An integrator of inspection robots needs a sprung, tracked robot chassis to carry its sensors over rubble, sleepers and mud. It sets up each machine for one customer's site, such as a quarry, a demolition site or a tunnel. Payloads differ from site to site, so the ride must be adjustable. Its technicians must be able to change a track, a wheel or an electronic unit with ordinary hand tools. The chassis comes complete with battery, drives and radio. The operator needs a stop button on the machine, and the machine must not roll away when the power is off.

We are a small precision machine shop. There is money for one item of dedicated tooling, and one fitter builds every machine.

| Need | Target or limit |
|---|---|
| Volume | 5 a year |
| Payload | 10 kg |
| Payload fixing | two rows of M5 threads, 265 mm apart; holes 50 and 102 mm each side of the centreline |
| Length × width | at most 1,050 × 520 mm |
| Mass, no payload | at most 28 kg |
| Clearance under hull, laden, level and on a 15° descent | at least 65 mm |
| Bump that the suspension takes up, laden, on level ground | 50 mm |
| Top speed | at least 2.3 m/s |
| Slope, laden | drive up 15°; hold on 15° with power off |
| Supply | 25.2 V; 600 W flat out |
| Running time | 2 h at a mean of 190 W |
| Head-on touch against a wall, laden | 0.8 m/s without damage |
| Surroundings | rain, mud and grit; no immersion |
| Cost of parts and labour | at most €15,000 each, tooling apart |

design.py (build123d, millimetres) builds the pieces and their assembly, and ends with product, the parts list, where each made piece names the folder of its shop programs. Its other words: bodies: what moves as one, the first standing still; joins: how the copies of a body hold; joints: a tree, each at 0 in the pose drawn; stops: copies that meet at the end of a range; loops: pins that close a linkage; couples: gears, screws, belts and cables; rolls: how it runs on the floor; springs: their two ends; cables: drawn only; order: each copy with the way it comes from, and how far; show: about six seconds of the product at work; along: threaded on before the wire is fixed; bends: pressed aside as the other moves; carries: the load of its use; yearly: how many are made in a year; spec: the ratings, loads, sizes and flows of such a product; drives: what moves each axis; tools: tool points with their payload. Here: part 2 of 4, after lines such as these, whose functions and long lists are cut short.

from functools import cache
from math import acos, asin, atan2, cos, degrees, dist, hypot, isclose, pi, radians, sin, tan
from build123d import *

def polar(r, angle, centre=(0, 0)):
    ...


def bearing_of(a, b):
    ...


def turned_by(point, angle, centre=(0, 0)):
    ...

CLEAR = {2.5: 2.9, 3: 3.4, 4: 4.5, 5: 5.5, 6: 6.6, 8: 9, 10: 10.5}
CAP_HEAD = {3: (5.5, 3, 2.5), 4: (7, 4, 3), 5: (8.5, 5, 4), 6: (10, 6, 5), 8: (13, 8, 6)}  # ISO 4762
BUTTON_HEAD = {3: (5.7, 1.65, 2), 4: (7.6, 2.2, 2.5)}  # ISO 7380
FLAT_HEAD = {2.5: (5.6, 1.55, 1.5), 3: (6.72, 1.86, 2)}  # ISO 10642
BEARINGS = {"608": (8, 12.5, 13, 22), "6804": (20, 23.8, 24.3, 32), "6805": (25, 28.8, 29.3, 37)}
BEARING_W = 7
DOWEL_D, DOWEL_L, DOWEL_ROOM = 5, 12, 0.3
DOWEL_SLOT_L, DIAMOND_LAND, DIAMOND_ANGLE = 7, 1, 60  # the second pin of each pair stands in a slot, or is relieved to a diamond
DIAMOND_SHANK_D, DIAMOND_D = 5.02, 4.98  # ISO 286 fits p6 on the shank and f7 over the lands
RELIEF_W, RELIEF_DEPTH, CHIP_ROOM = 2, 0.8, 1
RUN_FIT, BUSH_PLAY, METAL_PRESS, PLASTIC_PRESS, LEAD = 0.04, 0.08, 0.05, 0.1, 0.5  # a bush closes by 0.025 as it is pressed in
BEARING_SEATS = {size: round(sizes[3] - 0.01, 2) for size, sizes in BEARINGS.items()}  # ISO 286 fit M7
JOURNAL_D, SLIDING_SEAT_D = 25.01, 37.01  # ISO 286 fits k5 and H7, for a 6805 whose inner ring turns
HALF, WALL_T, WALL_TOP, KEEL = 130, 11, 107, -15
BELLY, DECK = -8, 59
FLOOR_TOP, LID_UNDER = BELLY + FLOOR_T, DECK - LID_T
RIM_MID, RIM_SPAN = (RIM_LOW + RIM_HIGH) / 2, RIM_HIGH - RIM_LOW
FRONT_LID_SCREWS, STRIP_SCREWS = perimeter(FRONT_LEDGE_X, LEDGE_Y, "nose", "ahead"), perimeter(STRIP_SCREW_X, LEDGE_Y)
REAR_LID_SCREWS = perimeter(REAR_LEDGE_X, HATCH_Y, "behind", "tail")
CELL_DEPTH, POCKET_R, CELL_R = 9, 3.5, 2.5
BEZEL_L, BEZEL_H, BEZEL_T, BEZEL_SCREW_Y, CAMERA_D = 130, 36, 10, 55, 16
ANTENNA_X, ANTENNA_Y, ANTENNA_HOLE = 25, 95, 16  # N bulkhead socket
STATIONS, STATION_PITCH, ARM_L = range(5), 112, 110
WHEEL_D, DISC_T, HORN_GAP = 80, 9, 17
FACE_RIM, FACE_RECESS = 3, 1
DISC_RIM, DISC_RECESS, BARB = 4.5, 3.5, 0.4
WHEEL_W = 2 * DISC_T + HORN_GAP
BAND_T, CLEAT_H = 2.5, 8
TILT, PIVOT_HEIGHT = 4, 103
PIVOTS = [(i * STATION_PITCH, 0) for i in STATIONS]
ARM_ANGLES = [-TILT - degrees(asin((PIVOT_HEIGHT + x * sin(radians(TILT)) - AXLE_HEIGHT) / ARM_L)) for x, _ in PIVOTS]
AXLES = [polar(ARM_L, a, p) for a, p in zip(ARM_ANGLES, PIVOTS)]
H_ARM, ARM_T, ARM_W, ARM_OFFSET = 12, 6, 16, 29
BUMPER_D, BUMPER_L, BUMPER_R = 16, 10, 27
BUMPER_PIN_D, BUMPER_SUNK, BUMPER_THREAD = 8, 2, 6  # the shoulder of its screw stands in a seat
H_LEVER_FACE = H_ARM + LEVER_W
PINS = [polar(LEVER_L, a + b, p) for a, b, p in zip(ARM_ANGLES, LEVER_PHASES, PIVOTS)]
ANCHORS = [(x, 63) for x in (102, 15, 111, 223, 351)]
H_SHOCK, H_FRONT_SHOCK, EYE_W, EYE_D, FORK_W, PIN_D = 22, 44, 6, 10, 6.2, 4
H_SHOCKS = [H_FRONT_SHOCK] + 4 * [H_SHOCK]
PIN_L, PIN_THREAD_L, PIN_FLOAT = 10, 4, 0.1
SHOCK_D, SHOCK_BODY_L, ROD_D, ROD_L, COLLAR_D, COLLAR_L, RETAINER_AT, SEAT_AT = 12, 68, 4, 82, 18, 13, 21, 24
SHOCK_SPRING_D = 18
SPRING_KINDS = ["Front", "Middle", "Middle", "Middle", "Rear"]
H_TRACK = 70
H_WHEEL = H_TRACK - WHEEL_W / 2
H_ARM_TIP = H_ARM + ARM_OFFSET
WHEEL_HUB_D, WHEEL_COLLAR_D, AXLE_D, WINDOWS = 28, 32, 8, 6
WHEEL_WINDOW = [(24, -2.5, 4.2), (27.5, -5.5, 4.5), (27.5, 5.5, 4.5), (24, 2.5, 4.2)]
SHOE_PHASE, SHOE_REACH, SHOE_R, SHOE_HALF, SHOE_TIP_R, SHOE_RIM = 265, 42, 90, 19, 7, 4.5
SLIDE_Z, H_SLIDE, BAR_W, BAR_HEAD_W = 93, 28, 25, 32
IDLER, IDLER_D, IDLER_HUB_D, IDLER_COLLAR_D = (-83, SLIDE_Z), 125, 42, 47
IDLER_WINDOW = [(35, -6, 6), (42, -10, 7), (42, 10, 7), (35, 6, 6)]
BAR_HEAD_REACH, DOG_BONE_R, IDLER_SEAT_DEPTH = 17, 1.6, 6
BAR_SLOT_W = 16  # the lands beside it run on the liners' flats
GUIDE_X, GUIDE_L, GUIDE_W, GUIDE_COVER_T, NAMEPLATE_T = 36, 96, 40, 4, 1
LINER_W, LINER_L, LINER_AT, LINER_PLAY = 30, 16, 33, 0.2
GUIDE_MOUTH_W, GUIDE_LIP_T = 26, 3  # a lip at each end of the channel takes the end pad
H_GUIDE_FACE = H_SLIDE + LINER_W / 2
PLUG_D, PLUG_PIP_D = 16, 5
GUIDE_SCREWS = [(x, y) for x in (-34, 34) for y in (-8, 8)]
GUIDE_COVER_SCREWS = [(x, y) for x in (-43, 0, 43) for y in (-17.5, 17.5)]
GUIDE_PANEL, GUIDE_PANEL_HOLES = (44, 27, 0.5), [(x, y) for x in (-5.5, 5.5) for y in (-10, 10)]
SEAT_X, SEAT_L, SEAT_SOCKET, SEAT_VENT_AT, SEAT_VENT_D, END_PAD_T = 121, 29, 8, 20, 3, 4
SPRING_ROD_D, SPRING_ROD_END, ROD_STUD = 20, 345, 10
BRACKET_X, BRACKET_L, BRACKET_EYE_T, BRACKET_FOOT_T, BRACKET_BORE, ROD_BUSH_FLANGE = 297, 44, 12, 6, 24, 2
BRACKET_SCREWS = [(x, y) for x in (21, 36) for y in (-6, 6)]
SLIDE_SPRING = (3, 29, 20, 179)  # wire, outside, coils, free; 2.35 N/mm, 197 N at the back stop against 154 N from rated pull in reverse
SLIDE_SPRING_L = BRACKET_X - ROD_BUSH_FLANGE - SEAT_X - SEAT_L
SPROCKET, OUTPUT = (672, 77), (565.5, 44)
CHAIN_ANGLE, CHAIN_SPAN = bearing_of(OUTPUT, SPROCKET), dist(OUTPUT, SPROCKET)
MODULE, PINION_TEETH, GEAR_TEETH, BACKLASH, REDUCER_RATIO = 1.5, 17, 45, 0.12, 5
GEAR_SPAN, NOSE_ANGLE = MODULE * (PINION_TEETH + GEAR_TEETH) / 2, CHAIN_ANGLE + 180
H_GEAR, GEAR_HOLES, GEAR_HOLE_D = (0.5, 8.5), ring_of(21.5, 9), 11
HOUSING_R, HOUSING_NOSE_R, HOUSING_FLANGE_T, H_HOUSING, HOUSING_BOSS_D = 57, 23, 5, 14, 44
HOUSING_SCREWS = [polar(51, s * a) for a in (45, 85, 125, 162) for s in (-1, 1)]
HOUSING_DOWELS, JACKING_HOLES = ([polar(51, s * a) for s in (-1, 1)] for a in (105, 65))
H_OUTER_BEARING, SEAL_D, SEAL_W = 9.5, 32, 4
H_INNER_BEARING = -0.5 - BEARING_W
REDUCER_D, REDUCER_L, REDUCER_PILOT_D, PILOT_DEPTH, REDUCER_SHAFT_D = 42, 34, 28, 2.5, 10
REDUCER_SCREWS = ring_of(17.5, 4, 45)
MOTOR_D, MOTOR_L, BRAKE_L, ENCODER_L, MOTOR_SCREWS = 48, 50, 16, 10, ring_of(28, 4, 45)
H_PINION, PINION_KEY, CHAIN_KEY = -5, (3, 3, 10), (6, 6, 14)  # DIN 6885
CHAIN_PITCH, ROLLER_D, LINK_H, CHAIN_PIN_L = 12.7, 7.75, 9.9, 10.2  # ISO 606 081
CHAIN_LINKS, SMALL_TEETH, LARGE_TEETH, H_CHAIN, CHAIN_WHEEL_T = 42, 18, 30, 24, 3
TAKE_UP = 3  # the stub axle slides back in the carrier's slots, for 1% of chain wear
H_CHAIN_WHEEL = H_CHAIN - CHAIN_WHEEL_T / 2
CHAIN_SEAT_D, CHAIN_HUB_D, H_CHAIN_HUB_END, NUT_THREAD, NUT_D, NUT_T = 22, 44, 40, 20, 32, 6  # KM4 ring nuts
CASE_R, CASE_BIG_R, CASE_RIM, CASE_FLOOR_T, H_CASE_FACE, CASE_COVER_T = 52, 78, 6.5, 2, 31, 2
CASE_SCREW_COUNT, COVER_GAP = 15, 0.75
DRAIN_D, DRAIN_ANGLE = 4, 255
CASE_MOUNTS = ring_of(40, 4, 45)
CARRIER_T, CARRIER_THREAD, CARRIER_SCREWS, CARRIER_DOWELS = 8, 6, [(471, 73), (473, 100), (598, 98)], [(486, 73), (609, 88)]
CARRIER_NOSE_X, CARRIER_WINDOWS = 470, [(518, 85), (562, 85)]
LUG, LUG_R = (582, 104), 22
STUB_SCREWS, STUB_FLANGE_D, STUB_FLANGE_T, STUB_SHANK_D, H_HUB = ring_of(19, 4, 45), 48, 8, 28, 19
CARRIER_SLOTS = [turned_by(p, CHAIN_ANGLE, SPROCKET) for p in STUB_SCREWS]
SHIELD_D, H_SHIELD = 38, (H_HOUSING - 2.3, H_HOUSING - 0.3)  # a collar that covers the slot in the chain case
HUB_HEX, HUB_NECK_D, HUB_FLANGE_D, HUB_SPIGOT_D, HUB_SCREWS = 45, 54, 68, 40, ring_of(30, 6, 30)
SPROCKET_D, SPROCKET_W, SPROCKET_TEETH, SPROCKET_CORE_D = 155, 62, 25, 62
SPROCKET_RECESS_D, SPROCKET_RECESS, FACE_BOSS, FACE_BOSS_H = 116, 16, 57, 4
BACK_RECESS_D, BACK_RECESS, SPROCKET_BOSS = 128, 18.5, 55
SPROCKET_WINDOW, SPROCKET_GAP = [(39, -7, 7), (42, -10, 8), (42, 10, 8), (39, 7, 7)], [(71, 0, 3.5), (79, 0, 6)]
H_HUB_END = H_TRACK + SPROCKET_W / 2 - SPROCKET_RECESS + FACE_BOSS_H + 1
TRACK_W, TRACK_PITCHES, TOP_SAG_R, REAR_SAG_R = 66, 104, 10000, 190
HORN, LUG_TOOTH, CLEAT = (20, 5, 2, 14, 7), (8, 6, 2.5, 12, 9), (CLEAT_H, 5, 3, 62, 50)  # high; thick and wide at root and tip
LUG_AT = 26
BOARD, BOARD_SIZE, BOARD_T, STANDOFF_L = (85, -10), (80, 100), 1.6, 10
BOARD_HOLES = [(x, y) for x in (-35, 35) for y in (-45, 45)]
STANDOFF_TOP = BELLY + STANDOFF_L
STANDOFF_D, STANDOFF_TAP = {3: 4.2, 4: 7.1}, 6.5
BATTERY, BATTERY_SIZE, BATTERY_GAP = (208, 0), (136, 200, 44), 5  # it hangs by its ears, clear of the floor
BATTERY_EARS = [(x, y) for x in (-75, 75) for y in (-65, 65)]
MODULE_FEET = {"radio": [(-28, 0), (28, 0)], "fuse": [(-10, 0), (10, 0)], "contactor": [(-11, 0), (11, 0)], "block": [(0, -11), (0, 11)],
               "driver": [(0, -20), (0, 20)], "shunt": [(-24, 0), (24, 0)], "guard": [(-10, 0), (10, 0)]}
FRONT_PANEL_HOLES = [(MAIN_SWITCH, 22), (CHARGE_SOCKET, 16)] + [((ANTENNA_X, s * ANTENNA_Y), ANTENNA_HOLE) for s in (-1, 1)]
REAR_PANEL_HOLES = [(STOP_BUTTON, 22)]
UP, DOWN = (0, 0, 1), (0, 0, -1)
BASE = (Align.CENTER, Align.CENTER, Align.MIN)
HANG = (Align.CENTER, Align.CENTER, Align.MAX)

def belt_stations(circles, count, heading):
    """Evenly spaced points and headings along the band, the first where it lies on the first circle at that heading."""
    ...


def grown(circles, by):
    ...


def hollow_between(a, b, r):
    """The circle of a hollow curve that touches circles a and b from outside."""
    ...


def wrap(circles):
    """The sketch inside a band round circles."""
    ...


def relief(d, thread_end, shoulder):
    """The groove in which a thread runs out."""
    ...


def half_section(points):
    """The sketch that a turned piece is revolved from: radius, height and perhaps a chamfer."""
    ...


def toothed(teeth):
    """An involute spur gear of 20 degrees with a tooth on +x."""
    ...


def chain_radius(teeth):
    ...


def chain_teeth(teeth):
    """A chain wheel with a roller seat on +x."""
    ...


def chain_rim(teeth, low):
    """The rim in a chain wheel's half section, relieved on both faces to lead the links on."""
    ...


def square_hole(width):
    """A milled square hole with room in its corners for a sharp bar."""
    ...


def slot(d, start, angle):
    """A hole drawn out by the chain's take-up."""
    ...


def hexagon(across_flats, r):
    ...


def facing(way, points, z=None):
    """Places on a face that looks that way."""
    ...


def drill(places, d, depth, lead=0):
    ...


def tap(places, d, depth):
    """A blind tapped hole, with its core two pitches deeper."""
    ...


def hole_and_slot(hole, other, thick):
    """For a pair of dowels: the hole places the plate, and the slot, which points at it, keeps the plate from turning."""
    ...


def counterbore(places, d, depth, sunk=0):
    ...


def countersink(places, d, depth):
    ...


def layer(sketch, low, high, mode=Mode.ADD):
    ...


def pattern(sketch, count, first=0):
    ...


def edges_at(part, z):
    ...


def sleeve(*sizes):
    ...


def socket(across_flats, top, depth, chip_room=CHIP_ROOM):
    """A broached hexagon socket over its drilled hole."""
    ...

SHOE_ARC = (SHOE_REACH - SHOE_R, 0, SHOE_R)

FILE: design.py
# Road wheels and idlers

def disc(diameter, bore, boss, window):
    with BuildPart() as part:
        with BuildSketch():
            Circle(diameter / 2)
            Circle(bore / 2, mode=Mode.SUBTRACT)
            add(pattern(wrap(window), WINDOWS), mode=Mode.SUBTRACT)
        extrude(amount=DISC_T)
        with BuildSketch():
            Circle(diameter / 2 - FACE_RIM)
        extrude(amount=FACE_RECESS, mode=Mode.SUBTRACT)
        rims = (edges_at(part, 0) + edges_at(part, DISC_T)).filter_by(lambda e: e.is_closed and not isclose(e.radius, diameter / 2 - FACE_RIM))
        chamfer(rims + edges_at(part, FACE_RECESS).filter_by(lambda e: not e.is_closed), 0.8)
        with BuildSketch(Plane.XY.offset(DISC_T)):  # the side toward the horns
            Circle(diameter / 2 - DISC_RIM)
            Circle(boss / 2 + 1, mode=Mode.SUBTRACT)
        extrude(amount=-DISC_RECESS, mode=Mode.SUBTRACT)
    return part.part


def make_wheel_disc():
    return disc(WHEEL_D, WHEEL_HUB_D, WHEEL_COLLAR_D, WHEEL_WINDOW)


def make_idler_disc():
    return disc(IDLER_D, IDLER_HUB_D, IDLER_COLLAR_D, IDLER_WINDOW)


def hub_section(seat_d, collar_d, bearing):
    """Each disc snaps over a barb, which takes the horns' side load, onto a knurled seat."""
    seat, collar, race = (seat_d + PLASTIC_PRESS) / 2, collar_d / 2, BEARING_SEATS[bearing] / 2
    half = [(race - 1.5, BEARING_W), (race, BEARING_W), (race, 0, 0.3), (seat + BARB, 0, 0.6), (seat + BARB, FACE_RECESS), (seat, FACE_RECESS), (seat, DISC_T), (collar, DISC_T)]
    return half + [(r, WHEEL_W - z, *edge) for r, z, *edge in half[::-1]]


WHEEL_HUB_SECTION, IDLER_HUB_SECTION = hub_section(WHEEL_HUB_D, WHEEL_COLLAR_D, "608"), hub_section(IDLER_HUB_D, IDLER_COLLAR_D, "6805")


def make_wheel_hub():
    with BuildPart() as hub:
        revolve(half_section(WHEEL_HUB_SECTION), Axis.Z)
    return hub.part


def make_idler_hub():
    with BuildPart() as hub:
        revolve(half_section(IDLER_HUB_SECTION), Axis.Z)
    return hub.part


AXLE_HEAD_T, AXLE_KEY, AXLE_SOCKET, AXLE_NUT_T, AXLE_THREAD_L = 5, 6, 3, 4, 14
AXLE_L = H_WHEEL + WHEEL_W - H_ARM_TIP + AXLE_NUT_T + 1.5
AXLE_SECTION = [(0, -AXLE_L), (AXLE_D / 2, -AXLE_L, 0.8), (AXLE_D / 2, 0), (6, 0), (6, AXLE_HEAD_T, 0.8), (0, AXLE_HEAD_T)]


def make_wheel_axle():
    with BuildPart() as axle:
        revolve(half_section(AXLE_SECTION), Axis.Z)
        socket(AXLE_KEY, AXLE_HEAD_T, AXLE_SOCKET)
    return axle.part


WHEEL_SPACER, WHEEL_STANDOFF = ((12, AXLE_D + 0.2, length, 0.3) for length in (WHEEL_W - 2 * BEARING_W, H_WHEEL - H_ARM_TIP - ARM_T))


def make_wheel_spacer():
    return sleeve(*WHEEL_SPACER)


def make_wheel_standoff():
    return sleeve(*WHEEL_STANDOFF)


H_BAR_FACE = H_SLIDE + BAR_HEAD_W / 2
IDLER_AXLE_L = H_WHEEL + WHEEL_W - H_BAR_FACE + IDLER_SEAT_DEPTH - 0.5
IDLER_AXLE_SECTION = [(4, -IDLER_AXLE_L), (12.5, -IDLER_AXLE_L, LEAD), (12.5, 0), (14.25, 0), (14.25, 2, LEAD), (9.5, 2, LEAD), (9.5, 15 - IDLER_AXLE_L), (4, 15 - IDLER_AXLE_L)]


def make_idler_axle():
    with BuildPart() as axle:
        revolve(half_section(IDLER_AXLE_SECTION), Axis.Z)
    return axle.part


IDLER_SPACER, IDLER_STANDOFF = ((28.5, 25.2, length, 0.3) for length in (WHEEL_W - 2 * BEARING_W, H_WHEEL - H_BAR_FACE))


def make_idler_spacer():
    return sleeve(*IDLER_SPACER)


def make_idler_standoff():
    return sleeve(*IDLER_STANDOFF)


# Idler slide

BAR_END = SEAT_X + SEAT_SOCKET - IDLER[0]


def make_slide_bar():
    with BuildPart() as bar:
        with BuildSketch() as head:
            half = [(-BAR_HEAD_REACH, BAR_HEAD_W / 2), (BAR_HEAD_REACH, BAR_HEAD_W / 2), (BAR_HEAD_REACH, BAR_W / 2), (BAR_END, BAR_W / 2)]
            Polygon(*half, *[(x, -y) for x, y in half[::-1]], align=None)
            fillet(head.vertices().group_by(Axis.X)[0], 2)
        extrude(amount=BAR_HEAD_W / 2, both=True)
        with Locations(*[(BAR_HEAD_REACH, 0, s * BAR_HEAD_W / 2) for s in (-1, 1)]):
            Box(BAR_END, BAR_HEAD_W, BAR_HEAD_W - BAR_W, align=(Align.MIN, Align.CENTER, Align.CENTER), mode=Mode.SUBTRACT)
        with BuildSketch(Plane.XY.offset(-BAR_W / 2)):  # lightening slot in the back
            with Locations((BAR_END / 2, 0)):
                SlotOverall(BAR_END - 52, BAR_SLOT_W)
        extrude(amount=BAR_W - 3, mode=Mode.SUBTRACT)
        drill(facing(UP, [(0, 0)], BAR_HEAD_W / 2), BEARINGS["6805"][0], IDLER_SEAT_DEPTH, LEAD)
        counterbore(facing(DOWN, [(0, 0)], -BAR_HEAD_W / 2), 8, BAR_HEAD_W)
        tap(facing((1, 0, 0), [(BAR_END, 0, 0)]), ROD_STUD, 18)
    return bar.part


def make_spring_seat():
    with BuildPart() as seat:
        with BuildSketch():
            RectangleRounded(BAR_HEAD_W, BAR_HEAD_W, 2)
        extrude(amount=SEAT_L)
        layer(square_hole(BAR_W + LINER_PLAY), 0, SEAT_SOCKET, Mode.SUBTRACT)
        drill(facing(UP, [(0, 0)], SEAT_L), SPRING_ROD_D + LINER_PLAY, SEAT_L - SEAT_SOCKET - 4, LEAD)
        drill(facing(UP, [(0, 0)], SEAT_L), CLEAR[ROD_STUD], SEAT_L)
        for s in (-1, 1):
            drill(facing((0, s, 0), [(0, s * BAR_HEAD_W / 2, SEAT_VENT_AT)]), SEAT_VENT_D, BAR_HEAD_W / 2)
    return seat.part


ROD_X, ROD_STUD_L, ROD_KEY, ROD_SOCKET, ROD_HOLLOW = SEAT_X + SEAT_SOCKET + 4, 19, 14, 8, 82
SPRING_ROD_L = SPRING_ROD_END - ROD_X
SPRING_ROD_SECTION = [(0, -ROD_STUD_L), (ROD_STUD / 2, -ROD_STUD_L, 0.7), *relief(ROD_STUD, -RELIEF_W, 0), (SPRING_ROD_D / 2, 0, LEAD), (SPRING_ROD_D / 2, SPRING_ROD_L, 1), (0, SPRING_ROD_L)]


def make_spring_rod():
    with BuildPart() as rod:
        revolve(half_section(SPRING_ROD_SECTION), Axis.Z)
        socket(ROD_KEY, SPRING_ROD_L, ROD_SOCKET, ROD_HOLLOW)
    return rod.part


def make_slide_spring():
    wire, outside = SLIDE_SPRING[:2]
    return sleeve(outside, outside - 2 * wire, SLIDE_SPRING_L)


def make_end_pad():
    with BuildPart() as pad:
        with BuildSketch():
            RectangleRounded(BAR_HEAD_W + 2, BAR_HEAD_W + 2, 2)
            Rectangle(BAR_W, BAR_W, mode=Mode.SUBTRACT)
        extrude(amount=END_PAD_T)
    return pad.part


def make_guide_block():
    floor = H_SLIDE - LINER_W / 2
    with BuildPart() as block:
        Box(GUIDE_L, GUIDE_W, H_GUIDE_FACE, align=BASE)
        with Locations((0, 0, H_SLIDE - GUIDE_MOUTH_W / 2)):
            Box(GUIDE_L, GUIDE_MOUTH_W, LINER_W, align=BASE, mode=Mode.SUBTRACT)
        with BuildSketch(Plane.XY.offset(floor)):  # the liners' room
            RectangleRounded(GUIDE_L - 2 * GUIDE_LIP_T, LINER_W, POCKET_R)
        extrude(amount=LINER_W, mode=Mode.SUBTRACT)
        counterbore(facing(UP, GUIDE_SCREWS, floor), 4, floor)
        with BuildSketch():  # lightening pocket in the foot
            RectangleRounded(54, GUIDE_W - 8, 7)
        extrude(amount=floor - 3, mode=Mode.SUBTRACT)
        tap(facing(UP, GUIDE_COVER_SCREWS, H_GUIDE_FACE), 2.5, 5.5)
        drill(facing((0, 1, 0), [(s * LINER_AT, GUIDE_W / 2, H_SLIDE) for s in (-1, 1)]), PLUG_D, GUIDE_W / 2)
    return block.part


def make_guide_cover():
    with BuildPart() as cover:
        Box(GUIDE_L, GUIDE_W + 2, GUIDE_COVER_T, align=BASE)
        with BuildSketch(Plane.XY.offset(GUIDE_COVER_T)):
            RectangleRounded(*GUIDE_PANEL[:2], POCKET_R)
        extrude(amount=-GUIDE_PANEL[2], mode=Mode.SUBTRACT)
        drill(facing(UP, GUIDE_PANEL_HOLES, GUIDE_COVER_T), 3, GUIDE_COVER_T)
        countersink(facing(UP, GUIDE_COVER_SCREWS, GUIDE_COVER_T), 2.5, GUIDE_COVER_T)
        drill(facing(UP, [(s * LINER_AT, 0) for s in (-1, 1)], GUIDE_COVER_T), PLUG_D, GUIDE_COVER_T)
    return cover.part


def make_nameplate():
    with BuildPart() as plate:
        with BuildSketch():
            RectangleRounded(GUIDE_L, GUIDE_W + 2, 1)
        extrude(amount=NAMEPLATE_T)
    return plate.part


def make_liner():
    with BuildPart() as liner:
        with BuildSketch():
            RectangleRounded(LINER_W - 0.1, LINER_W - 0.1, 1)
            add(square_hole(BAR_W + LINER_PLAY), mode=Mode.SUBTRACT)
        extrude(amount=LINER_L / 2, both=True)
        for way in ((1, 0, 0), (0, 1, 0)):
            drill(facing(way, [Vector(way) * LINER_W / 2]), PLUG_PIP_D + 0.2, LINER_W / 4)
    return liner.part


PLUG_T, PLUG_SLOT = 4, (2, 1.5)
PLUG_SECTION = [(0, -1.5), (PLUG_PIP_D / 2, -1.5, LEAD), (PLUG_PIP_D / 2, 0), (PLUG_D / 2, 0, 0.6), (PLUG_D / 2, PLUG_T, 0.6), (0, PLUG_T)]


def make_liner_plug():
    with BuildPart() as plug:
        revolve(half_section(PLUG_SECTION), Axis.Z)
        with Locations((0, 0, PLUG_T)):
            Box(2 * PLUG_D, *PLUG_SLOT, align=HANG, mode=Mode.SUBTRACT)
    return plug.part


def make_spring_bracket():
    with BuildPart() as bracket:
        with BuildSketch(Plane.XZ):
            Polygon((0, 0), (BRACKET_L, 0), (BRACKET_L, BRACKET_FOOT_T), (BRACKET_EYE_T, H_BAR_FACE - 8), (BRACKET_EYE_T, H_BAR_FACE), (0, H_BAR_FACE), align=None)
            fillet(vertices().group_by(Axis.Y)[-2], 8)
        extrude(amount=BAR_HEAD_W / 2, both=True)
        with BuildSketch(Plane.XY.offset(BRACKET_FOOT_T)):
            with Locations((BRACKET_EYE_T, 0)):
                RectangleRounded(BRACKET_L, BRACKET_BORE + 1, 4.5, align=(Align.MIN, Align.CENTER))
        extrude(amount=H_BAR_FACE, mode=Mode.SUBTRACT)
        drill(facing((-1, 0, 0), [(0, 0, H_SLIDE)]), BRACKET_BORE, BRACKET_L, LEAD)
        drill(facing(UP, BRACKET_SCREWS, BRACKET_FOOT_T), CLEAR[4], BRACKET_FOOT_T)
    return bracket.part


ROD_BUSH_SECTION = [(SPRING_ROD_D / 2 + LINER_PLAY, -ROD_BUSH_FLANGE, LEAD), (15.5, -ROD_BUSH_FLANGE), (15.5, 0), ((BRACKET_BORE + PLASTIC_PRESS) / 2, 0),
                    ((BRACKET_BORE + PLASTIC_PRESS) / 2, BRACKET_EYE_T, LEAD), (SPRING_ROD_D / 2 + LINER_PLAY, BRACKET_EYE_T)]


def make_rod_bush():
    with BuildPart() as bush:
        revolve(half_section(ROD_BUSH_SECTION), Axis.Z)
    return bush.part


# Track drive

PINION_SECTION = [(REDUCER_SHAFT_D / 2, H_PINION, 0.3), (9, H_PINION, LEAD), (9, H_GEAR[0], 1), (MODULE * (PINION_TEETH / 2 + 1), H_GEAR[0]),
                  (MODULE * (PINION_TEETH / 2 + 1), H_GEAR[1]), (REDUCER_SHAFT_D / 2, H_GEAR[1])]
PINION_KEYWAY, CHAIN_KEYWAY = REDUCER_SHAFT_D / 2 + 1.4, CHAIN_SEAT_D / 2 + 2.8  # DIN 6885


def cut_teeth(outline, low, high):
    with BuildSketch() as gaps:
        Circle(SPROCKET_D)
        add(outline, mode=Mode.SUBTRACT)
    layer(gaps.sketch, low, high, Mode.SUBTRACT)


def keyway(width, reach, low, high):
    with Locations((0, 0, low)):
        Box(reach, width, high - low, align=(Align.MIN, Align.CENTER, Align.MIN), mode=Mode.SUBTRACT)


def make_pinion():
    with BuildPart() as pinion:
        revolve(half_section(PINION_SECTION), Axis.Z)
        cut_teeth(toothed(PINION_TEETH), *H_GEAR)
        keyway(PINION_KEY[0], PINION_KEYWAY, H_PINION, H_GEAR[1])
    return pinion.part


H_SHAFT_END, GEAR_TIP_R = H_CHAIN_HUB_END + NUT_T + 1, MODULE * (GEAR_TEETH / 2 + 1)
H_CHAIN_KEY, H_RELIEF = H_CHAIN_WHEEL + 8, H_CHAIN_HUB_END - 1.5
JOURNAL_R, CHAIN_SEAT_R = JOURNAL_D / 2, (CHAIN_SEAT_D - RUN_FIT) / 2
GEAR_SHAFT_SECTION = [(0, H_INNER_BEARING), (JOURNAL_R, H_INNER_BEARING, LEAD), (JOURNAL_R, H_INNER_BEARING + BEARING_W), (14.25, H_INNER_BEARING + BEARING_W), (14.25, H_GEAR[0]),
                      (GEAR_TIP_R, H_GEAR[0]), (GEAR_TIP_R, H_GEAR[1]), (14.25, H_GEAR[1]), (14.25, H_OUTER_BEARING), (JOURNAL_R, H_OUTER_BEARING), (JOURNAL_R, H_CHAIN_WHEEL, LEAD),
                      (CHAIN_SEAT_R, H_CHAIN_WHEEL), (CHAIN_SEAT_R, H_RELIEF, 0.3),
                      *relief(NUT_THREAD, H_RELIEF + RELIEF_W, H_RELIEF)[::-1], (NUT_THREAD / 2, H_SHAFT_END, 0.7), (6.5, H_SHAFT_END, LEAD), (6.5, H_GEAR[0]), (0, H_GEAR[0])]
CHAIN_KEY_SEAT = CHAIN_SEAT_D / 2 - 3.5


def make_gear_shaft():
    with BuildPart() as shaft:
        revolve(half_section(GEAR_SHAFT_SECTION), Axis.Z)
        cut_teeth(toothed(GEAR_TEETH), *H_GEAR)
        drill(facing(UP, GEAR_HOLES, H_GEAR[1]), GEAR_HOLE_D, H_GEAR[1])
        with BuildSketch(Plane.YZ.offset(CHAIN_KEY_SEAT)):
            with Locations((0, H_CHAIN_KEY)):
                SlotOverall(CHAIN_KEY[2], CHAIN_KEY[0], rotation=90)
        extrude(amount=CHAIN_KEY[1], mode=Mode.SUBTRACT)
    return shaft.part


def make_gear_housing():
    boss_top = H_OUTER_BEARING + BEARING_W + SEAL_W + 0.5
    with BuildPart() as housing:
        layer(wrap([(0, 0, HOUSING_R), (GEAR_SPAN, 0, HOUSING_NOSE_R)]), 0, HOUSING_FLANGE_T)
        layer(wrap([(0, 0, 45), (GEAR_SPAN, 0, 18)]), HOUSING_FLANGE_T, H_HOUSING)
        chamfer(edges_at(housing, H_HOUSING), 1.5)
        Cylinder(HOUSING_BOSS_D / 2, boss_top, align=BASE)
        drill(facing(DOWN, [(0, 0)], 0), 2 * GEAR_TIP_R + 3.5, H_OUTER_BEARING - 0.2)  # rooms for gear and pinion
        drill(facing(DOWN, [(GEAR_SPAN, 0)], 0), 31, H_OUTER_BEARING - 0.2)
        drill(facing(DOWN, [(GEAR_SPAN, 0)], 0), 15, H_HOUSING - 1.5)
        drill(facing(DOWN, [(0, 0)], H_OUTER_BEARING - 0.2), SLIDING_SEAT_D, BEARING_W + 0.3, LEAD)
        drill(facing(UP, [(0, 0)], boss_top), SEAL_D, boss_top, LEAD)
        drill(facing(UP, HOUSING_SCREWS, HOUSING_FLANGE_T), CLEAR[3], HOUSING_FLANGE_T)
        drill(facing(UP, HOUSING_DOWELS, HOUSING_FLANGE_T), DOWEL_D, HOUSING_FLANGE_T)
        drill(facing(UP, JACKING_HOLES, HOUSING_FLANGE_T), 4, HOUSING_FLANGE_T)
        tap(facing(UP, CASE_MOUNTS, H_HOUSING), 3, 5.5)
    return housing.part


CHAIN_PINION_SECTION = [(CHAIN_SEAT_D / 2, H_CHAIN_WHEEL, LEAD), *chain_rim(SMALL_TEETH, H_CHAIN_WHEEL),
                        (CHAIN_HUB_D / 2, H_CHAIN_WHEEL + CHAIN_WHEEL_T), (CHAIN_HUB_D / 2, H_CHAIN_HUB_END + 4, 1), (CHAIN_HUB_D / 2 - 3, H_CHAIN_HUB_END + 4),
                        (CHAIN_HUB_D / 2 - 3, H_CHAIN_HUB_END), (CHAIN_SEAT_D / 2, H_CHAIN_HUB_END)]


def make_chain_pinion():
    with BuildPart() as pinion:
        revolve(half_section(CHAIN_PINION_SECTION), Axis.Z)
        cut_teeth(chain_teeth(SMALL_TEETH), H_CHAIN_WHEEL, H_CHAIN_WHEEL + CHAIN_WHEEL_T)
        keyway(CHAIN_KEY[0], CHAIN_KEYWAY, H_CHAIN_WHEEL, H_CHAIN_HUB_END)
    return pinion.part


CHAIN_WHEEL_SECTION = [(HUB_SPIGOT_D / 2, 0), *chain_rim(LARGE_TEETH, 0), (HUB_SPIGOT_D / 2, CHAIN_WHEEL_T)]


def make_chain_wheel():
    with BuildPart() as wheel:
        revolve(half_section(CHAIN_WHEEL_SECTION), Axis.Z)
        cut_teeth(chain_teeth(LARGE_TEETH), 0, CHAIN_WHEEL_T)
        with BuildSketch():
            with PolarLocations(44, WINDOWS):
                Circle(8)
        extrude(amount=CHAIN_WHEEL_T, mode=Mode.SUBTRACT)
        drill(facing(UP, HUB_SCREWS, CHAIN_WHEEL_T), CLEAR[4], CHAIN_WHEEL_T)
    return wheel.part


CASE = [(CHAIN_SPAN + TAKE_UP / 2, 0, CASE_BIG_R), (0, 0, CASE_R)]
CASE_SCREWS = [p for p, _ in belt_stations(grown(CASE, -CASE_RIM / 2), CASE_SCREW_COUNT, 90)]
H_CASE_FLOOR = H_HOUSING + CASE_FLOOR_T


def make_chain_case():
    with BuildPart() as case:
        layer(wrap(CASE), H_HOUSING, H_CASE_FACE)
        layer(wrap(grown(CASE, -CASE_RIM)), H_CASE_FLOOR, H_CASE_FACE, Mode.SUBTRACT)
        drill(facing(UP, [(0, 0)], H_CASE_FLOOR), HOUSING_BOSS_D + 0.2, CASE_FLOOR_T)
        layer(slot(STUB_SHANK_D + 1, (CHAIN_SPAN, 0), 0), H_HOUSING, H_CASE_FLOOR, Mode.SUBTRACT)
        drill(facing(UP, CASE_MOUNTS, H_CASE_FLOOR), CLEAR[3], CASE_FLOOR_T)
        tap(facing(UP, CASE_SCREWS, H_CASE_FACE), 3, 8)
    return case.part


def make_chain_cover():
    """The hub's flange runs close behind its slot, and keeps the grit out."""
    with BuildPart() as cover:
        with BuildSketch():
            add(wrap(CASE))
            Circle(CHAIN_HUB_D / 2 + COVER_GAP, mode=Mode.SUBTRACT)
            add(slot(HUB_NECK_D + 2 * COVER_GAP, (CHAIN_SPAN, 0), 0), mode=Mode.SUBTRACT)
            with Locations(polar(CASE_R - CASE_RIM - DRAIN_D / 2, DRAIN_ANGLE - CHAIN_ANGLE)):
                Circle(DRAIN_D / 2, mode=Mode.SUBTRACT)
            with Locations(*CASE_SCREWS):
                Circle(CLEAR[3] / 2, mode=Mode.SUBTRACT)
        extrude(amount=CASE_COVER_T, dir=UP)
    return cover.part


def make_sprocket_carrier():
    low = DECK + 4
    slots = [slot(BEARINGS["6804"][0], SPROCKET, CHAIN_ANGLE)] + [slot(CLEAR[5], p, CHAIN_ANGLE) for p in CARRIER_SLOTS]
    with BuildPart() as carrier:
        layer(wrap([(CARRIER_NOSE_X, low + 5, 5), (614, low - 10, -10), (640, 54, 6), (*SPROCKET, 30), (LUG[0] + 31, WALL_TOP + 8, -8), (*LUG, LUG_R),
                    (LUG[0] - 31, WALL_TOP + 8, -8), (CARRIER_NOSE_X, WALL_TOP - 5, 5)]), 0, CARRIER_T)
        with BuildSketch():
            add(slots)
            with Locations(*CARRIER_WINDOWS):
                SlotOverall(38, 24)
        extrude(amount=CARRIER_T, mode=Mode.SUBTRACT)
        drill(facing(UP, CARRIER_SCREWS, CARRIER_T), CARRIER_THREAD, CARRIER_T)
        hole_and_slot(*CARRIER_DOWELS[::-1], CARRIER_T)
        drill(facing(UP, [polar(12, 90, LUG)], CARRIER_T), 10, CARRIER_T)
        drill(facing(UP, [polar(15, a, LUG) for a in (35, 145)], CARRIER_T), 5.5, CARRIER_T)
    return carrier.part


H_STUB_END = H_HUB_END + NUT_T + 1
STUB_SECTION = [(7, -WALL_T - CARRIER_T), (10 - RUN_FIT / 4, -WALL_T - CARRIER_T, LEAD), (10 - RUN_FIT / 4, -WALL_T), (STUB_FLANGE_D / 2, -WALL_T), (STUB_FLANGE_D / 2, STUB_FLANGE_T - WALL_T, LEAD),
                (STUB_SHANK_D / 2, STUB_FLANGE_T - WALL_T), (STUB_SHANK_D / 2, H_SHIELD[0]), (SHIELD_D / 2, H_SHIELD[0]), (SHIELD_D / 2, H_SHIELD[1]), (STUB_SHANK_D / 2, H_SHIELD[1]),
                (STUB_SHANK_D / 2, H_HUB - 1, LEAD), (11.75, H_HUB - 1), (11.75, H_HUB), (10, H_HUB), (10, H_STUB_END, 0.7), (7, H_STUB_END, LEAD)]


def make_stub_axle():
    with BuildPart() as axle:
        revolve(half_section(STUB_SECTION), Axis.Z)
        drill(facing(DOWN, STUB_SCREWS, -WALL_T), 5, STUB_FLANGE_T)
    return axle.part


H_HUB_FLANGE, H_SPROCKET = H_CHAIN_WHEEL + CHAIN_WHEEL_T, H_TRACK - SPROCKET_W / 2
HUB_FLANGE_T, HUB_SEAT_R = 5, BEARING_SEATS["6804"] / 2
SPROCKET_HUB_SECTION = [(14.5, H_HUB + BEARING_W), (HUB_SEAT_R, H_HUB + BEARING_W), (HUB_SEAT_R, H_HUB, LEAD), ((HUB_SPIGOT_D - RUN_FIT) / 2, H_HUB, LEAD), ((HUB_SPIGOT_D - RUN_FIT) / 2, H_HUB_FLANGE),
                        (HUB_FLANGE_D / 2, H_HUB_FLANGE), (HUB_FLANGE_D / 2, H_HUB_FLANGE + HUB_FLANGE_T), (HUB_NECK_D / 2, H_HUB_FLANGE + HUB_FLANGE_T),
                        (HUB_NECK_D / 2, H_HUB_END), (HUB_SEAT_R, H_HUB_END, LEAD), (HUB_SEAT_R, H_HUB_END - BEARING_W), (14.5, H_HUB_END - BEARING_W)]


def make_sprocket_hub():
    with BuildPart() as hub:
        revolve(half_section(SPROCKET_HUB_SECTION), Axis.Z)
        cut_teeth(hexagon(HUB_HEX - 0.1, 5), H_SPROCKET, H_HUB_END)
        drill(facing(DOWN, HUB_SCREWS, H_HUB_FLANGE), 4, HUB_FLANGE_T)
        for s in (-1, 1):  # for the sprocket's screws
            drill(facing((s, 0, 0), [(s * HUB_HEX / 2, 0, H_TRACK)]), 4, HUB_HEX / 4)
    return hub.part


HUB_SPACER = (23.5, 20.25, H_HUB_END - H_HUB - 2 * BEARING_W, 0.3)


def make_hub_spacer():
    return sleeve(*HUB_SPACER)


SPROCKET_SECTION = [(20, -SPROCKET_W / 2), (SPROCKET_D / 2, -SPROCKET_W / 2, 1), (SPROCKET_D / 2, -HORN_GAP / 2), (SPROCKET_CORE_D / 2, -HORN_GAP / 2),
                    (SPROCKET_CORE_D / 2, HORN_GAP / 2), (SPROCKET_D / 2, HORN_GAP / 2), (SPROCKET_D / 2, SPROCKET_W / 2, 1), (20, SPROCKET_W / 2)]

def make_sprocket():
    face = SPROCKET_W / 2
    with BuildPart() as sprocket:
        revolve(half_section(SPROCKET_SECTION), Axis.Z)
        drill(facing(UP, [(0, 0)], face), SPROCKET_RECESS_D, SPROCKET_RECESS, 2)
        layer(hexagon(FACE_BOSS, 6), face - SPROCKET_RECESS, face - SPROCKET_RECESS + FACE_BOSS_H)
        chamfer(edges_at(sprocket, face - SPROCKET_RECESS + FACE_BOSS_H), 2)
        with BuildSketch(Plane.XY.offset(-face)):
            Circle(BACK_RECESS_D / 2)
            add(hexagon(SPROCKET_BOSS, 8), mode=Mode.SUBTRACT)
        extrude(amount=BACK_RECESS, mode=Mode.SUBTRACT)
        gaps = pattern(wrap(SPROCKET_GAP), SPROCKET_TEETH)
        for s in (-1, 1):
            layer(gaps, *sorted((s * face, s * WHEEL_W / 2)), Mode.SUBTRACT)
        layer(pattern(wrap(SPROCKET_WINDOW), WINDOWS), -face, face, Mode.SUBTRACT)
        floor = sprocket.faces().filter_by(Plane.XY).filter_by_position(Axis.Z, face - SPROCKET_RECESS, face - SPROCKET_RECESS)[0]
        chamfer([edge for window in floor.inner_wires().sort_by_distance((0, 0, 0))[1:] for edge in window.edges()], 1)
        layer(hexagon(HUB_HEX, 4.5), -face, face, Mode.SUBTRACT)
        for s in (-1, 1):  # two screws in the groove keep it on the hub
            drill(facing((s, 0, 0), [(s * SPROCKET_CORE_D / 2, 0, 0)]), CLEAR[4], SPROCKET_CORE_D / 4)
    return sprocket.part


def track_path():
    """The circles that the track's inner face runs round."""
    sprocket, idler = (*SPROCKET, SPROCKET_D / 2), (*IDLER, IDLER_D / 2)
    first, last = (*AXLES[0], WHEEL_D / 2), (*AXLES[-1], WHEEL_D / 2)
    shoe = (*turned_by(SHOE_ARC[:2], ARM_ANGLES[0] + SHOE_PHASE), SHOE_R)
    return [sprocket, hollow_between(sprocket, idler, TOP_SAG_R), idler, shoe, first, last, hollow_between(last, sprocket, REAR_SAG_R)]


def track_tooth(size, foot, way):
    """A horn, lug or cleat that stands on the band at foot, and is rooted in its middle."""
    high, root_t, tip_t, root_w, tip_w = size
    tip = way * (foot + high)
    with BuildPart() as tooth:
        for plane, root, top, mode in ((Plane.XY, root_t, tip_t, Mode.ADD), (Plane.ZY, root_w, tip_w, Mode.INTERSECT)):
            with BuildSketch(plane):
                Polygon((-root / 2, 0), (root / 2, 0), (top / 2, tip), (-top / 2, tip), align=None)
            extrude(amount=TRACK_W, both=True, mode=mode)
    return tooth.part


@cache
def make_track():
    path = track_path()
    stations = [Location((*p, 0), heading) for p, heading in belt_stations(grown(path, BAND_T / 2), TRACK_PITCHES, 90)]
    horn, lug, cleat = track_tooth(HORN, BAND_T / 2, 1), track_tooth(LUG_TOOTH, BAND_T / 2, 1), track_tooth(CLEAT, BAND_T / 2, -1)
    with BuildPart() as track:
        with BuildSketch():
            add(wrap(grown(path, BAND_T)))
            add(wrap(path), mode=Mode.SUBTRACT)
        extrude(amount=TRACK_W / 2, both=True)
        add([place * horn for place in stations] + [place * Pos(0, 0, s * LUG_AT) * lug for place in stations for s in (-1, 1)] + [place * cleat for place in stations[::2]])
    return track.part


def make_main_board():
    with BuildPart() as board:
        with BuildSketch():
            RectangleRounded(*BOARD_SIZE, 2)
        extrude(amount=BOARD_T)
        drill(facing(UP, BOARD_HOLES, BOARD_T), 3.2, BOARD_T)
    return board.part


# Bought parts

def screw(standard, d, length):
    head_d, head_h, key = {"ISO4762": CAP_HEAD, "ISO7380": BUTTON_HEAD, "ISO10642": FLAT_HEAD}[standard][d]
    shank, top = [(0, -length), (d / 2, -length, 0.1 * d)], 0 if standard == "ISO10642" else head_h
    head = {"ISO4762": [(d / 2, 0), (head_d / 2, 0), (head_d / 2, head_h, 0.1 * d)],
            "ISO7380": [(d / 2, 0), (head_d / 2, 0), (head_d / 2, 0.15 * head_h), (0.4 * head_d, 0.65 * head_h), (0.25 * head_d, head_h)],
            "ISO10642": [(d / 2, -head_h), (head_d / 2, 0)]}[standard]
    with BuildPart() as part:
        revolve(half_section(shank + head + [(0, top)]), Axis.Z)
        socket(key, top, 0.55 * head_h, 0)
    return part.part


def peg(d, low, high):
    with BuildPart() as part:
        revolve(half_section([(0, low), (d / 2, low, 0.1 * d), (d / 2, high, 0.1 * d), (0, high)]), Axis.Z)
    return part.part


def make_diamond_pin():
    """Its round half is pressed into the wall. The other half bears on two lands, and leaves room along x, which points at the round dowel."""
    shank, r, land = DIAMOND_SHANK_D / 2, DIAMOND_D / 2, DIAMOND_LAND / 2
    waist = land + r * tan(radians(DIAMOND_ANGLE / 2))
    with BuildPart() as pin:
        revolve(half_section([(0, 0), (shank, 0, LEAD), (shank, DOWEL_L / 2), (r, DOWEL_L / 2), (r, DOWEL_L, LEAD), (0, DOWEL_L)]), Axis.Z)
        with BuildSketch(Plane.XY.offset(DOWEL_L / 2)):
            Circle(DOWEL_D)
            Polygon((waist, 0), (land, r), (-land, r), (-waist, 0), (-land, -r), (land, -r), align=None, mode=Mode.SUBTRACT)
        extrude(amount=DOWEL_L / 2, mode=Mode.SUBTRACT)
    return pin.part


def nut(d, across_flats, thick):
    with BuildPart() as part:
        with BuildSketch():
            RegularPolygon(across_flats / 2, 6, major_radius=False)
            Circle(d / 2, mode=Mode.SUBTRACT)
        extrude(amount=thick)
    return part.part


def bearing_rings(size):
    bore, inner, outer, outside = BEARINGS[size]
    return sleeve(inner, bore, BEARING_W), sleeve(outside, outer, BEARING_W, 0.3)


def blind_standoff(d):
    with BuildPart() as part:
        Cylinder(STANDOFF_D[d] / 2, STANDOFF_L, align=BASE)
        drill(facing(UP, [(0, 0)], STANDOFF_L), d, STANDOFF_TAP)
    return part.part


def make_ring_nut():
    with BuildPart() as part:
        revolve(half_section([(NUT_THREAD / 2, 0), (11.75, 0), (11.75, 0.6), (NUT_D / 2, 0.6, 0.8), (NUT_D / 2, NUT_T, LEAD), (NUT_THREAD / 2, NUT_T)]), Axis.Z)
        with PolarLocations(NUT_D / 2, 4):
            Box(4, 4, NUT_T, align=BASE, mode=Mode.SUBTRACT)
    return part.part


def parallel_key(size, seat, middle):
    with BuildPart() as key:
        with BuildSketch(Plane.YZ.offset(seat)):
            with Locations((0, middle)):
                SlotOverall(size[2], size[0], rotation=90)
        extrude(amount=size[1])
    return key.part


def shoulder_screw(d, length, thread_d, thread_l, head_d, head_h, key):
    """With a low head; it stands on its shoulder."""
    r = (d - RUN_FIT) / 2
    with BuildPart() as pin:
        revolve(half_section([(0, -thread_l), (thread_d / 2, -thread_l, 0.1 * thread_d), (thread_d / 2, 0), (r, 0), (r, length),
                              (head_d / 2, length), (head_d / 2, length + head_h, 0.4), (0, length + head_h)]), Axis.Z)
        socket(key, length + head_h, 0.75 * head_h, 0)
    return pin.part


BUMPER_THREAD_L = 8


def shock_eye():
    Cylinder(EYE_D / 2, EYE_W, rotation=(0, 90, 0))
    drill(facing((1, 0, 0), [(EYE_W, 0, 0)]), PIN_D, 2 * EYE_W)


def make_shock_body():
    with BuildPart() as body:
        revolve(half_section([(0, 3), (2.9, 3), (2.9, 8.5), (SHOCK_D / 2, 8.5, LEAD), (SHOCK_D / 2, SHOCK_BODY_L, 1), (ROD_D / 2 + 0.03, SHOCK_BODY_L), (ROD_D / 2 + 0.03, 12), (0, 12)]), Axis.Z)
        shock_eye()
    return body.part


def make_shock_rod():
    with BuildPart() as rod:
        revolve(half_section([(0, 3), (2.9, 3), (2.9, RETAINER_AT - 3), (4, RETAINER_AT - 1.5), (4, RETAINER_AT), (ROD_D / 2, RETAINER_AT), (ROD_D / 2, ROD_L), (0, ROD_L)]), Axis.Z)
        shock_eye()
    return rod.part


def make_shock_collar():
    with BuildPart() as collar:
        revolve(half_section([(SHOCK_D / 2, -COLLAR_L), (8, -COLLAR_L, 1), (8, -6, LEAD), (7, -6), (7, -5),
                              (COLLAR_D / 2, -5, LEAD), (COLLAR_D / 2, 0, 0.3), (SHOCK_D / 2, 0)]), Axis.Z)
    return collar.part


def make_shock_retainer():
    with BuildPart() as retainer:
        revolve(half_section([(ROD_D / 2 + 0.05, RETAINER_AT), (4.05, RETAINER_AT), (4.05, RETAINER_AT - 1.5), (SHOCK_SPRING_D / 2, RETAINER_AT - 1.5, 3), (SHOCK_SPRING_D / 2, SEAT_AT),
                              (6.2, SEAT_AT), (6.2, SEAT_AT + 2, LEAD), (ROD_D / 2 + 0.05, SEAT_AT + 2)]), Axis.Z)
        Box(SHOCK_SPRING_D, ROD_D + 0.1, 2 * SEAT_AT, align=(Align.MIN, Align.CENTER, Align.MIN), mode=Mode.SUBTRACT)
    return retainer.part


CHAIN_STATIONS = belt_stations([(*SPROCKET, chain_radius(LARGE_TEETH)), (*OUTPUT, chain_radius(SMALL_TEETH))], CHAIN_LINKS, 90)
OUTPUT_ANGLE = min((heading - 90 for _, heading in CHAIN_STATIONS), key=lambda a: abs((a - CHAIN_ANGLE) % 360 - 180))
PINION_ANGLE = NOSE_ANGLE + 180 + (NOSE_ANGLE - OUTPUT_ANGLE) * GEAR_TEETH / PINION_TEETH + 180 / PINION_TEETH


def make_chain():
    rollers = [p for p, _ in CHAIN_STATIONS]
    plates = [wrap([(*a, LINK_H / 2), (*b, LINK_H / 2)]).face() for a, b in zip(rollers, rollers[1:] + rollers[:1])]
    with BuildPart() as chain:
        for d, half in ((ROLLER_D, 1.7), (3.6, CHAIN_PIN_L / 2)):
            with Locations(*rollers):
                Cylinder(d / 2, 2 * half)
        for links, low, high in ((plates[::2], 1.7, 2.7), (plates[1::2], 2.8, 3.8)):
            layer(Sketch(links), low, high)
            layer(Sketch(links), -high, -low)
    return chain.part


# Terminals of the electric parts, in each part's own frame: where the lead leaves, and which way.
FORE, AFT, LEFTWARD, RIGHTWARD = (-1, 0, 0), (1, 0, 0), (0, -1, 0), (0, 1, 0)
TERMINALS = {
    "battery": {"+": ((72, -50, 31), AFT), "-": ((72, -10, 31), AFT), "charge": ((72, 45, 31), AFT)},
    "fuse": {"in": ((-21, 0, 26), FORE), "out": ((21, 0, 26), AFT), "logic": ((21, 0, 10), AFT)},
    "switch": {"in": ((10.5, 0, -23), AFT), "out": ((-10.5, 0, -23), FORE)},
    "stop": {"contacts": ((0, -10.5, -15), LEFTWARD)},
    "socket": {"leads": ((0, 0, -18), DOWN)},
    "guard": {"in": ((21, 0, 14), AFT), "out": ((-21, 0, 14), FORE)},
    "shunt": {"+": ((-4, -19, 14), LEFTWARD), "-": ((4, -19, 14), LEFTWARD)},
    "contactor": {"in": ((22, 0, 30), AFT), "out": ((-22, 0, 16), FORE), "coil": ((-10, 9, 38), UP)},
    "block": {"+": ((-17, -8, 16), FORE), "-": ((-17, 8, 16), FORE), "left +": ((17, -13, 16), AFT), "left -": ((17, -13, 7), AFT),
              "right +": ((17, 13, 16), AFT), "right -": ((17, 13, 7), AFT), "shunt +": ((-4, 21, 14), RIGHTWARD), "shunt -": ((4, 21, 14), RIGHTWARD), "board -": ((0, 4, 26), UP)},
    "driver": {"+": ((-27, -3, 16), FORE), "-": ((-27, 3, 7), FORE), "U": ((27, -6, 14), AFT), "V": ((27, 0, 14), AFT), "W": ((27, 6, 14), AFT),
               "command": ((-10, 0, 25), FORE), "encoder": ((10, 0, 25), AFT)},
    "radio": {"data": ((-9, -15, 22), UP), "left": ((-39, -12, 10), FORE), "right": ((-39, 15, 10), FORE)},
    "motor": {phase: ((-MOTOR_D / 2 - 3, 0, -25 + k * 6), FORE) for k, phase in zip((-1, 0, 1), "UVW")},
    "brake": {"coil": ((-MOTOR_D / 2 - 3, 0, -MOTOR_L - BRAKE_L / 2), FORE)},
    "encoder": {"signals": ((-19, 0, -MOTOR_L - BRAKE_L - ENCODER_L / 2), FORE)},
    "camera": {"video": ((0, 0, 32), UP)},
    "antenna": {"coax": ((0, 0, -18), DOWN)}}


def terminals(kind):
    for point, way in TERMINALS[kind].values():
        with Locations(*facing(way, [point])):
            Cylinder(2.6, 6, align=HANG)


def module(kind, length, width, height):
    """A cased electric unit that is screwed to the floor from below."""
    with BuildPart() as unit:
        Box(length, width, height, align=BASE)
        fillet(unit.edges().filter_by(Axis.Z), 2)
        if kind == "driver":
            Box(12, 20, height + 9, align=BASE)
        terminals(kind)
        drill(facing(DOWN, MODULE_FEET[kind], 0), 3, 6)
    return unit.part


def make_battery():
    with BuildPart() as battery:
        with Locations((0, 0, BATTERY_GAP)):
            Box(*BATTERY_SIZE, align=BASE)
        fillet(battery.edges().filter_by(Axis.Z), 6)
        with Locations(*[(x, y, STANDOFF_TOP - FLOOR_TOP) for x, y in BATTERY_EARS]):
            Box(15, 16, 3, align=BASE)
        terminals("battery")
        drill(facing(UP, BATTERY_EARS, STANDOFF_TOP - FLOOR_TOP + 3), CLEAR[4], 3)
    return battery.part


def panel_part(kind, hole, depth, above):
    """A switch or socket that goes through the lid, and is held by a nut from below."""
    with BuildPart() as part:
        revolve(half_section([(0, -depth), (hole / 2 - 2.5, -depth), (hole / 2 - 2.5, -9), (hole / 2, -9, LEAD), (hole / 2, 0), *above, (0, above[-1][1])]), Axis.Z)
        terminals(kind)
    return part.part


WHIPS = {"left": ([(0, 0, 18), (-8, 0, 52), (-20, 0, 85), (-30, 0, 155), (-34, 0, 280)], 4.5),
         "right": ([(0, 0, 18), (-8, 0, 48), (-50, 0, 76), (-80, 0, 102), (-103, 0, 134)], 4)}


def antenna(side):
    points, r = WHIPS[side]
    with BuildPart() as whip:
        add(panel_part("antenna", ANTENNA_HOLE, 14, [(11, 0), (11, 4, LEAD), (7, 4), (7, 20, 1)]))
        with BuildLine() as line:
            Spline(*points, tangents=(UP, Vector(points[-1]) - Vector(points[-2])))
        with BuildSketch(Plane.XY.offset(points[0][2])):
            Circle(r)
        sweep(path=line.line)
    return whip.part


def make_camera():
    with BuildPart() as camera:
        revolve(half_section([(0, -3), (5, -3), (5, -4), (CAMERA_D / 2, -4, LEAD), (CAMERA_D / 2, 10), (11, 10), (11, 28, 1), (0, 28)]), Axis.Z)
        terminals("camera")
    return camera.part


MOTOR_SHAFT_D, SUN_L = 6, 12


def make_reducer():
    with BuildPart() as case:
        revolve(half_section([(6.05, 2), (REDUCER_PILOT_D / 2 - 0.01, 2, 0.3), (REDUCER_PILOT_D / 2 - 0.01, 0), (REDUCER_D / 2, 0, LEAD), (REDUCER_D / 2, -REDUCER_L), (5.05, -REDUCER_L),
                              (5.05, -18), (15.1, -18), (15.1, -11.9), (6.05, -11.9)]), Axis.Z)
        with BuildSketch(Plane.XY.offset(-REDUCER_L)):
            RectangleRounded(MOTOR_D, MOTOR_D, 3)
            Circle(REDUCER_D / 4, mode=Mode.SUBTRACT)
        extrude(amount=9)
        drill(facing(UP, REDUCER_SCREWS, 0), 3, 8)
        drill(facing(DOWN, MOTOR_SCREWS, -REDUCER_L), 3, 8)
    return case.part


H_PINION_KEY, PINION_KEY_SEAT = 1, REDUCER_SHAFT_D / 2 - 1.8


def make_reducer_output():
    shoulder, end = H_PINION + WALL_T, H_GEAR[1] + WALL_T - 0.5
    with BuildPart() as output:
        revolve(half_section([(0, -17.9), (15, -17.9), (15, -12), (6, -12), (6, shoulder), (REDUCER_SHAFT_D / 2 - 0.01, shoulder), (REDUCER_SHAFT_D / 2 - 0.01, end, 0.3), (0, end)]), Axis.Z)
        add(parallel_key(PINION_KEY, PINION_KEY_SEAT, H_PINION_KEY + WALL_T), mode=Mode.SUBTRACT)
        drill(facing(UP, [(0, 0)], end), 3, 9)
    return output.part


def make_reducer_sun():
    with BuildPart() as sun:
        revolve(half_section([(0, -18.1), (5, -18.1), (5, 1 - REDUCER_L), (MOTOR_SHAFT_D / 2, 1 - REDUCER_L), (MOTOR_SHAFT_D / 2, SUN_L + 1 - REDUCER_L), (0, SUN_L + 1 - REDUCER_L)]), Axis.Z)
    return sun.part


def make_motor():
    with BuildPart() as case:
        revolve(half_section([(3.05, 0), (MOTOR_D / 2, 0), (MOTOR_D / 2, -MOTOR_L, LEAD), (3.05, -MOTOR_L), (3.05, 6 - MOTOR_L), (10.3, 6 - MOTOR_L), (10.3, -6), (3.05, -6)]), Axis.Z)
        with BuildSketch():
            RectangleRounded(MOTOR_D, MOTOR_D, 3)
            Circle(REDUCER_D / 4, mode=Mode.SUBTRACT)
        extrude(amount=-4)
        terminals("motor")
        drill(facing(UP, MOTOR_SCREWS, 0), CLEAR[3], 4)
    return case.part


def make_motor_rotor():
    tail, r = -MOTOR_L - BRAKE_L - 3, MOTOR_SHAFT_D / 2
    with BuildPart() as rotor:
        revolve(half_section([(0, SUN_L), (r, SUN_L, 0.3), (r, -6.1), (10, -6.1), (10, 6.1 - MOTOR_L), (r, 6.1 - MOTOR_L), (r, -MOTOR_L - 2), (14, -MOTOR_L - 2), (14, -MOTOR_L - 5), (r, -MOTOR_L - 5),
                              (r, tail + 2), (9, tail + 2), (9, tail), (0, tail)]), Axis.Z)
    return rotor.part


def make_motor_brake():
    with BuildPart() as brake:
        revolve(half_section([(14.5, -MOTOR_L), (MOTOR_D / 2 - 1, -MOTOR_L), (MOTOR_D / 2 - 1, -MOTOR_L - BRAKE_L, LEAD), (3.2, -MOTOR_L - BRAKE_L), (3.2, -MOTOR_L - 5.2), (14.5, -MOTOR_L - 5.2)]), Axis.Z)
        terminals("brake")
    return brake.part


def make_motor_encoder():
    face = -MOTOR_L - BRAKE_L
    with BuildPart() as encoder:
        revolve(half_section([(9.5, face), (16, face), (16, face - ENCODER_L, 1), (0, face - ENCODER_L), (0, face - 3.5), (9.5, face - 3.5)]), Axis.Z)
        terminals("encoder")
    return encoder.part


# Places

HULL = Pos(0, 0, PIVOT_HEIGHT) * Rot(0, -TILT, 0)
LEFT, RIGHT = SIDES = (-1, 1)
SIDE_NAME = {LEFT: "left", RIGHT: "right"}
ALL = [(s, i) for s in SIDES for i in STATIONS]
BEHIND = [(s, i) for s, i in ALL if i]
OVER = Rot(180, 0, 0)
ALONG = Rot(0, 90, 0)
H_MOTOR = -WALL_T - REDUCER_L


def at(side, point, h, angle=0, inward=False):
    """A place on one side: its z points outward from the hull, or inward."""
    place = HULL * Plane.XZ.location * Pos(*point, -side * (HALF + h)) * Rot(0, 0, angle)
    return place * OVER if (side == RIGHT) != inward else place


def either_face(side, point, h, thick, angle=0):
    """A flat piece that serves both sides by showing its other face."""
    return at(side, point, h + thick * (side == RIGHT), angle, side == RIGHT)


def on_hull(point, z):
    return HULL * Pos(*point, z)


def across(x):
    return HULL * Plane((x, 0, RIM_MID), x_dir=(0, 1, 0), z_dir=AFT).location


def on_arm(s, i, h, point=(0, 0), angle=0, inward=False):
    return at(s, turned_by(point, ARM_ANGLES[i], PIVOTS[i]), h, ARM_ANGLES[i] + angle, inward)


def on_axle(s, i, h, inward=False):
    return at(s, AXLES[i], h, 0, inward)


def from_anchor(s, i, along=0):
    return at(s, ANCHORS[i], H_SHOCKS[i], bearing_of(ANCHORS[i], PINS[i])) * ALONG * Pos(0, 0, along)


def from_pin(s, i):
    return at(s, PINS[i], H_SHOCKS[i], bearing_of(PINS[i], ANCHORS[i])) * ALONG


def on_slide(s, x):
    return at(s, (x, SLIDE_Z), H_SLIDE) * ALONG


def on_guide(s, h, point=(0, 0)):
    return at(s, (GUIDE_X, SLIDE_Z), h, 180 * (s == RIGHT)) * Pos(*point)


def on_case(s, h, point=(0, 0)):
    return at(s, turned_by(point, CHAIN_ANGLE, OUTPUT), h, CHAIN_ANGLE)


def on_housing(s, h, point=(0, 0)):
    return at(s, turned_by(point, NOSE_ANGLE, OUTPUT), h, NOSE_ANGLE)


def of_kind(kind):
    return [(s, i) for s, i in ALL if SPRING_KINDS[i] == kind]


SEATS = (H_WHEEL, H_WHEEL + WHEEL_W - BEARING_W)
DISCS = ((H_WHEEL, False), (H_WHEEL + WHEEL_W, True))
HUB_SEATS, SHAFT_SEATS = (H_HUB, H_HUB_END - BEARING_W), (H_INNER_BEARING, H_OUTER_BEARING)
ANTENNAS = {s: on_hull((ANTENNA_X, s * ANTENNA_Y), DECK) for s in SIDES}
LID_SCREWS, H_PIN = FRONT_LID_SCREWS + REAR_LID_SCREWS, H_LEVER_FACE + PIN_FLOAT - PIN_L
PANEL_HOLES = FRONT_PANEL_HOLES + REAR_PANEL_HOLES

if __name__ == "__main__":
    cap3x10, cap4x12, button3x8, button3x6 = screw("ISO4762", 3, 10), screw("ISO4762", 4, 12), screw("ISO7380", 3, 8), screw("ISO7380", 3, 6)
    cover_screw, flat3x12, cap3x6, cap3x14, cap4x10 = screw("ISO10642", 2.5, 8), screw("ISO10642", 3, 12), screw("ISO4762", 3, 6), screw("ISO4762", 3, 14), screw("ISO4762", 4, 10)
    cap4x16, cap5x16, cap5x45 = screw("ISO4762", 4, 16), screw("ISO4762", 5, 16), screw("ISO4762", 5, 45)
    cap6x12, cap8x30, button4x8, button4x30 = screw("ISO4762", 6, 12), screw("ISO4762", 8, 30), screw("ISO7380", 4, 8), screw("ISO7380", 4, 30)
    cap3x12, flat3x8, flat3x10 = screw("ISO4762", 3, 12), screw("ISO10642", 3, 8), screw("ISO10642", 3, 10)
    inner608, outer608 = bearing_rings("608")
    inner6804, outer6804 = bearing_rings("6804")
    inner6805, outer6805 = bearing_rings("6805")
    dowel, cap4x8, axle_nut, nut16, nut22 = peg(DOWEL_D, 0, DOWEL_L), screw("ISO4762", 4, 8), nut(AXLE_D, 13, AXLE_NUT_T), nut(16, 19, 3), nut(22, 25, 3)
    bumper, seal, washer = sleeve(BUMPER_D, BUMPER_PIN_D, BUMPER_L, 0.8), sleeve(SEAL_D, 25, SEAL_W, 0.3), sleeve(12, 3.2, 1)
    standoff3, standoff4, ring_nut, diamond_pin = blind_standoff(3), blind_standoff(4), make_ring_nut(), make_diamond_pin()
    bumper_screw = shoulder_screw(BUMPER_PIN_D, BUMPER_SUNK + BUMPER_L, BUMPER_THREAD, BUMPER_THREAD_L, 12, 3, 4)
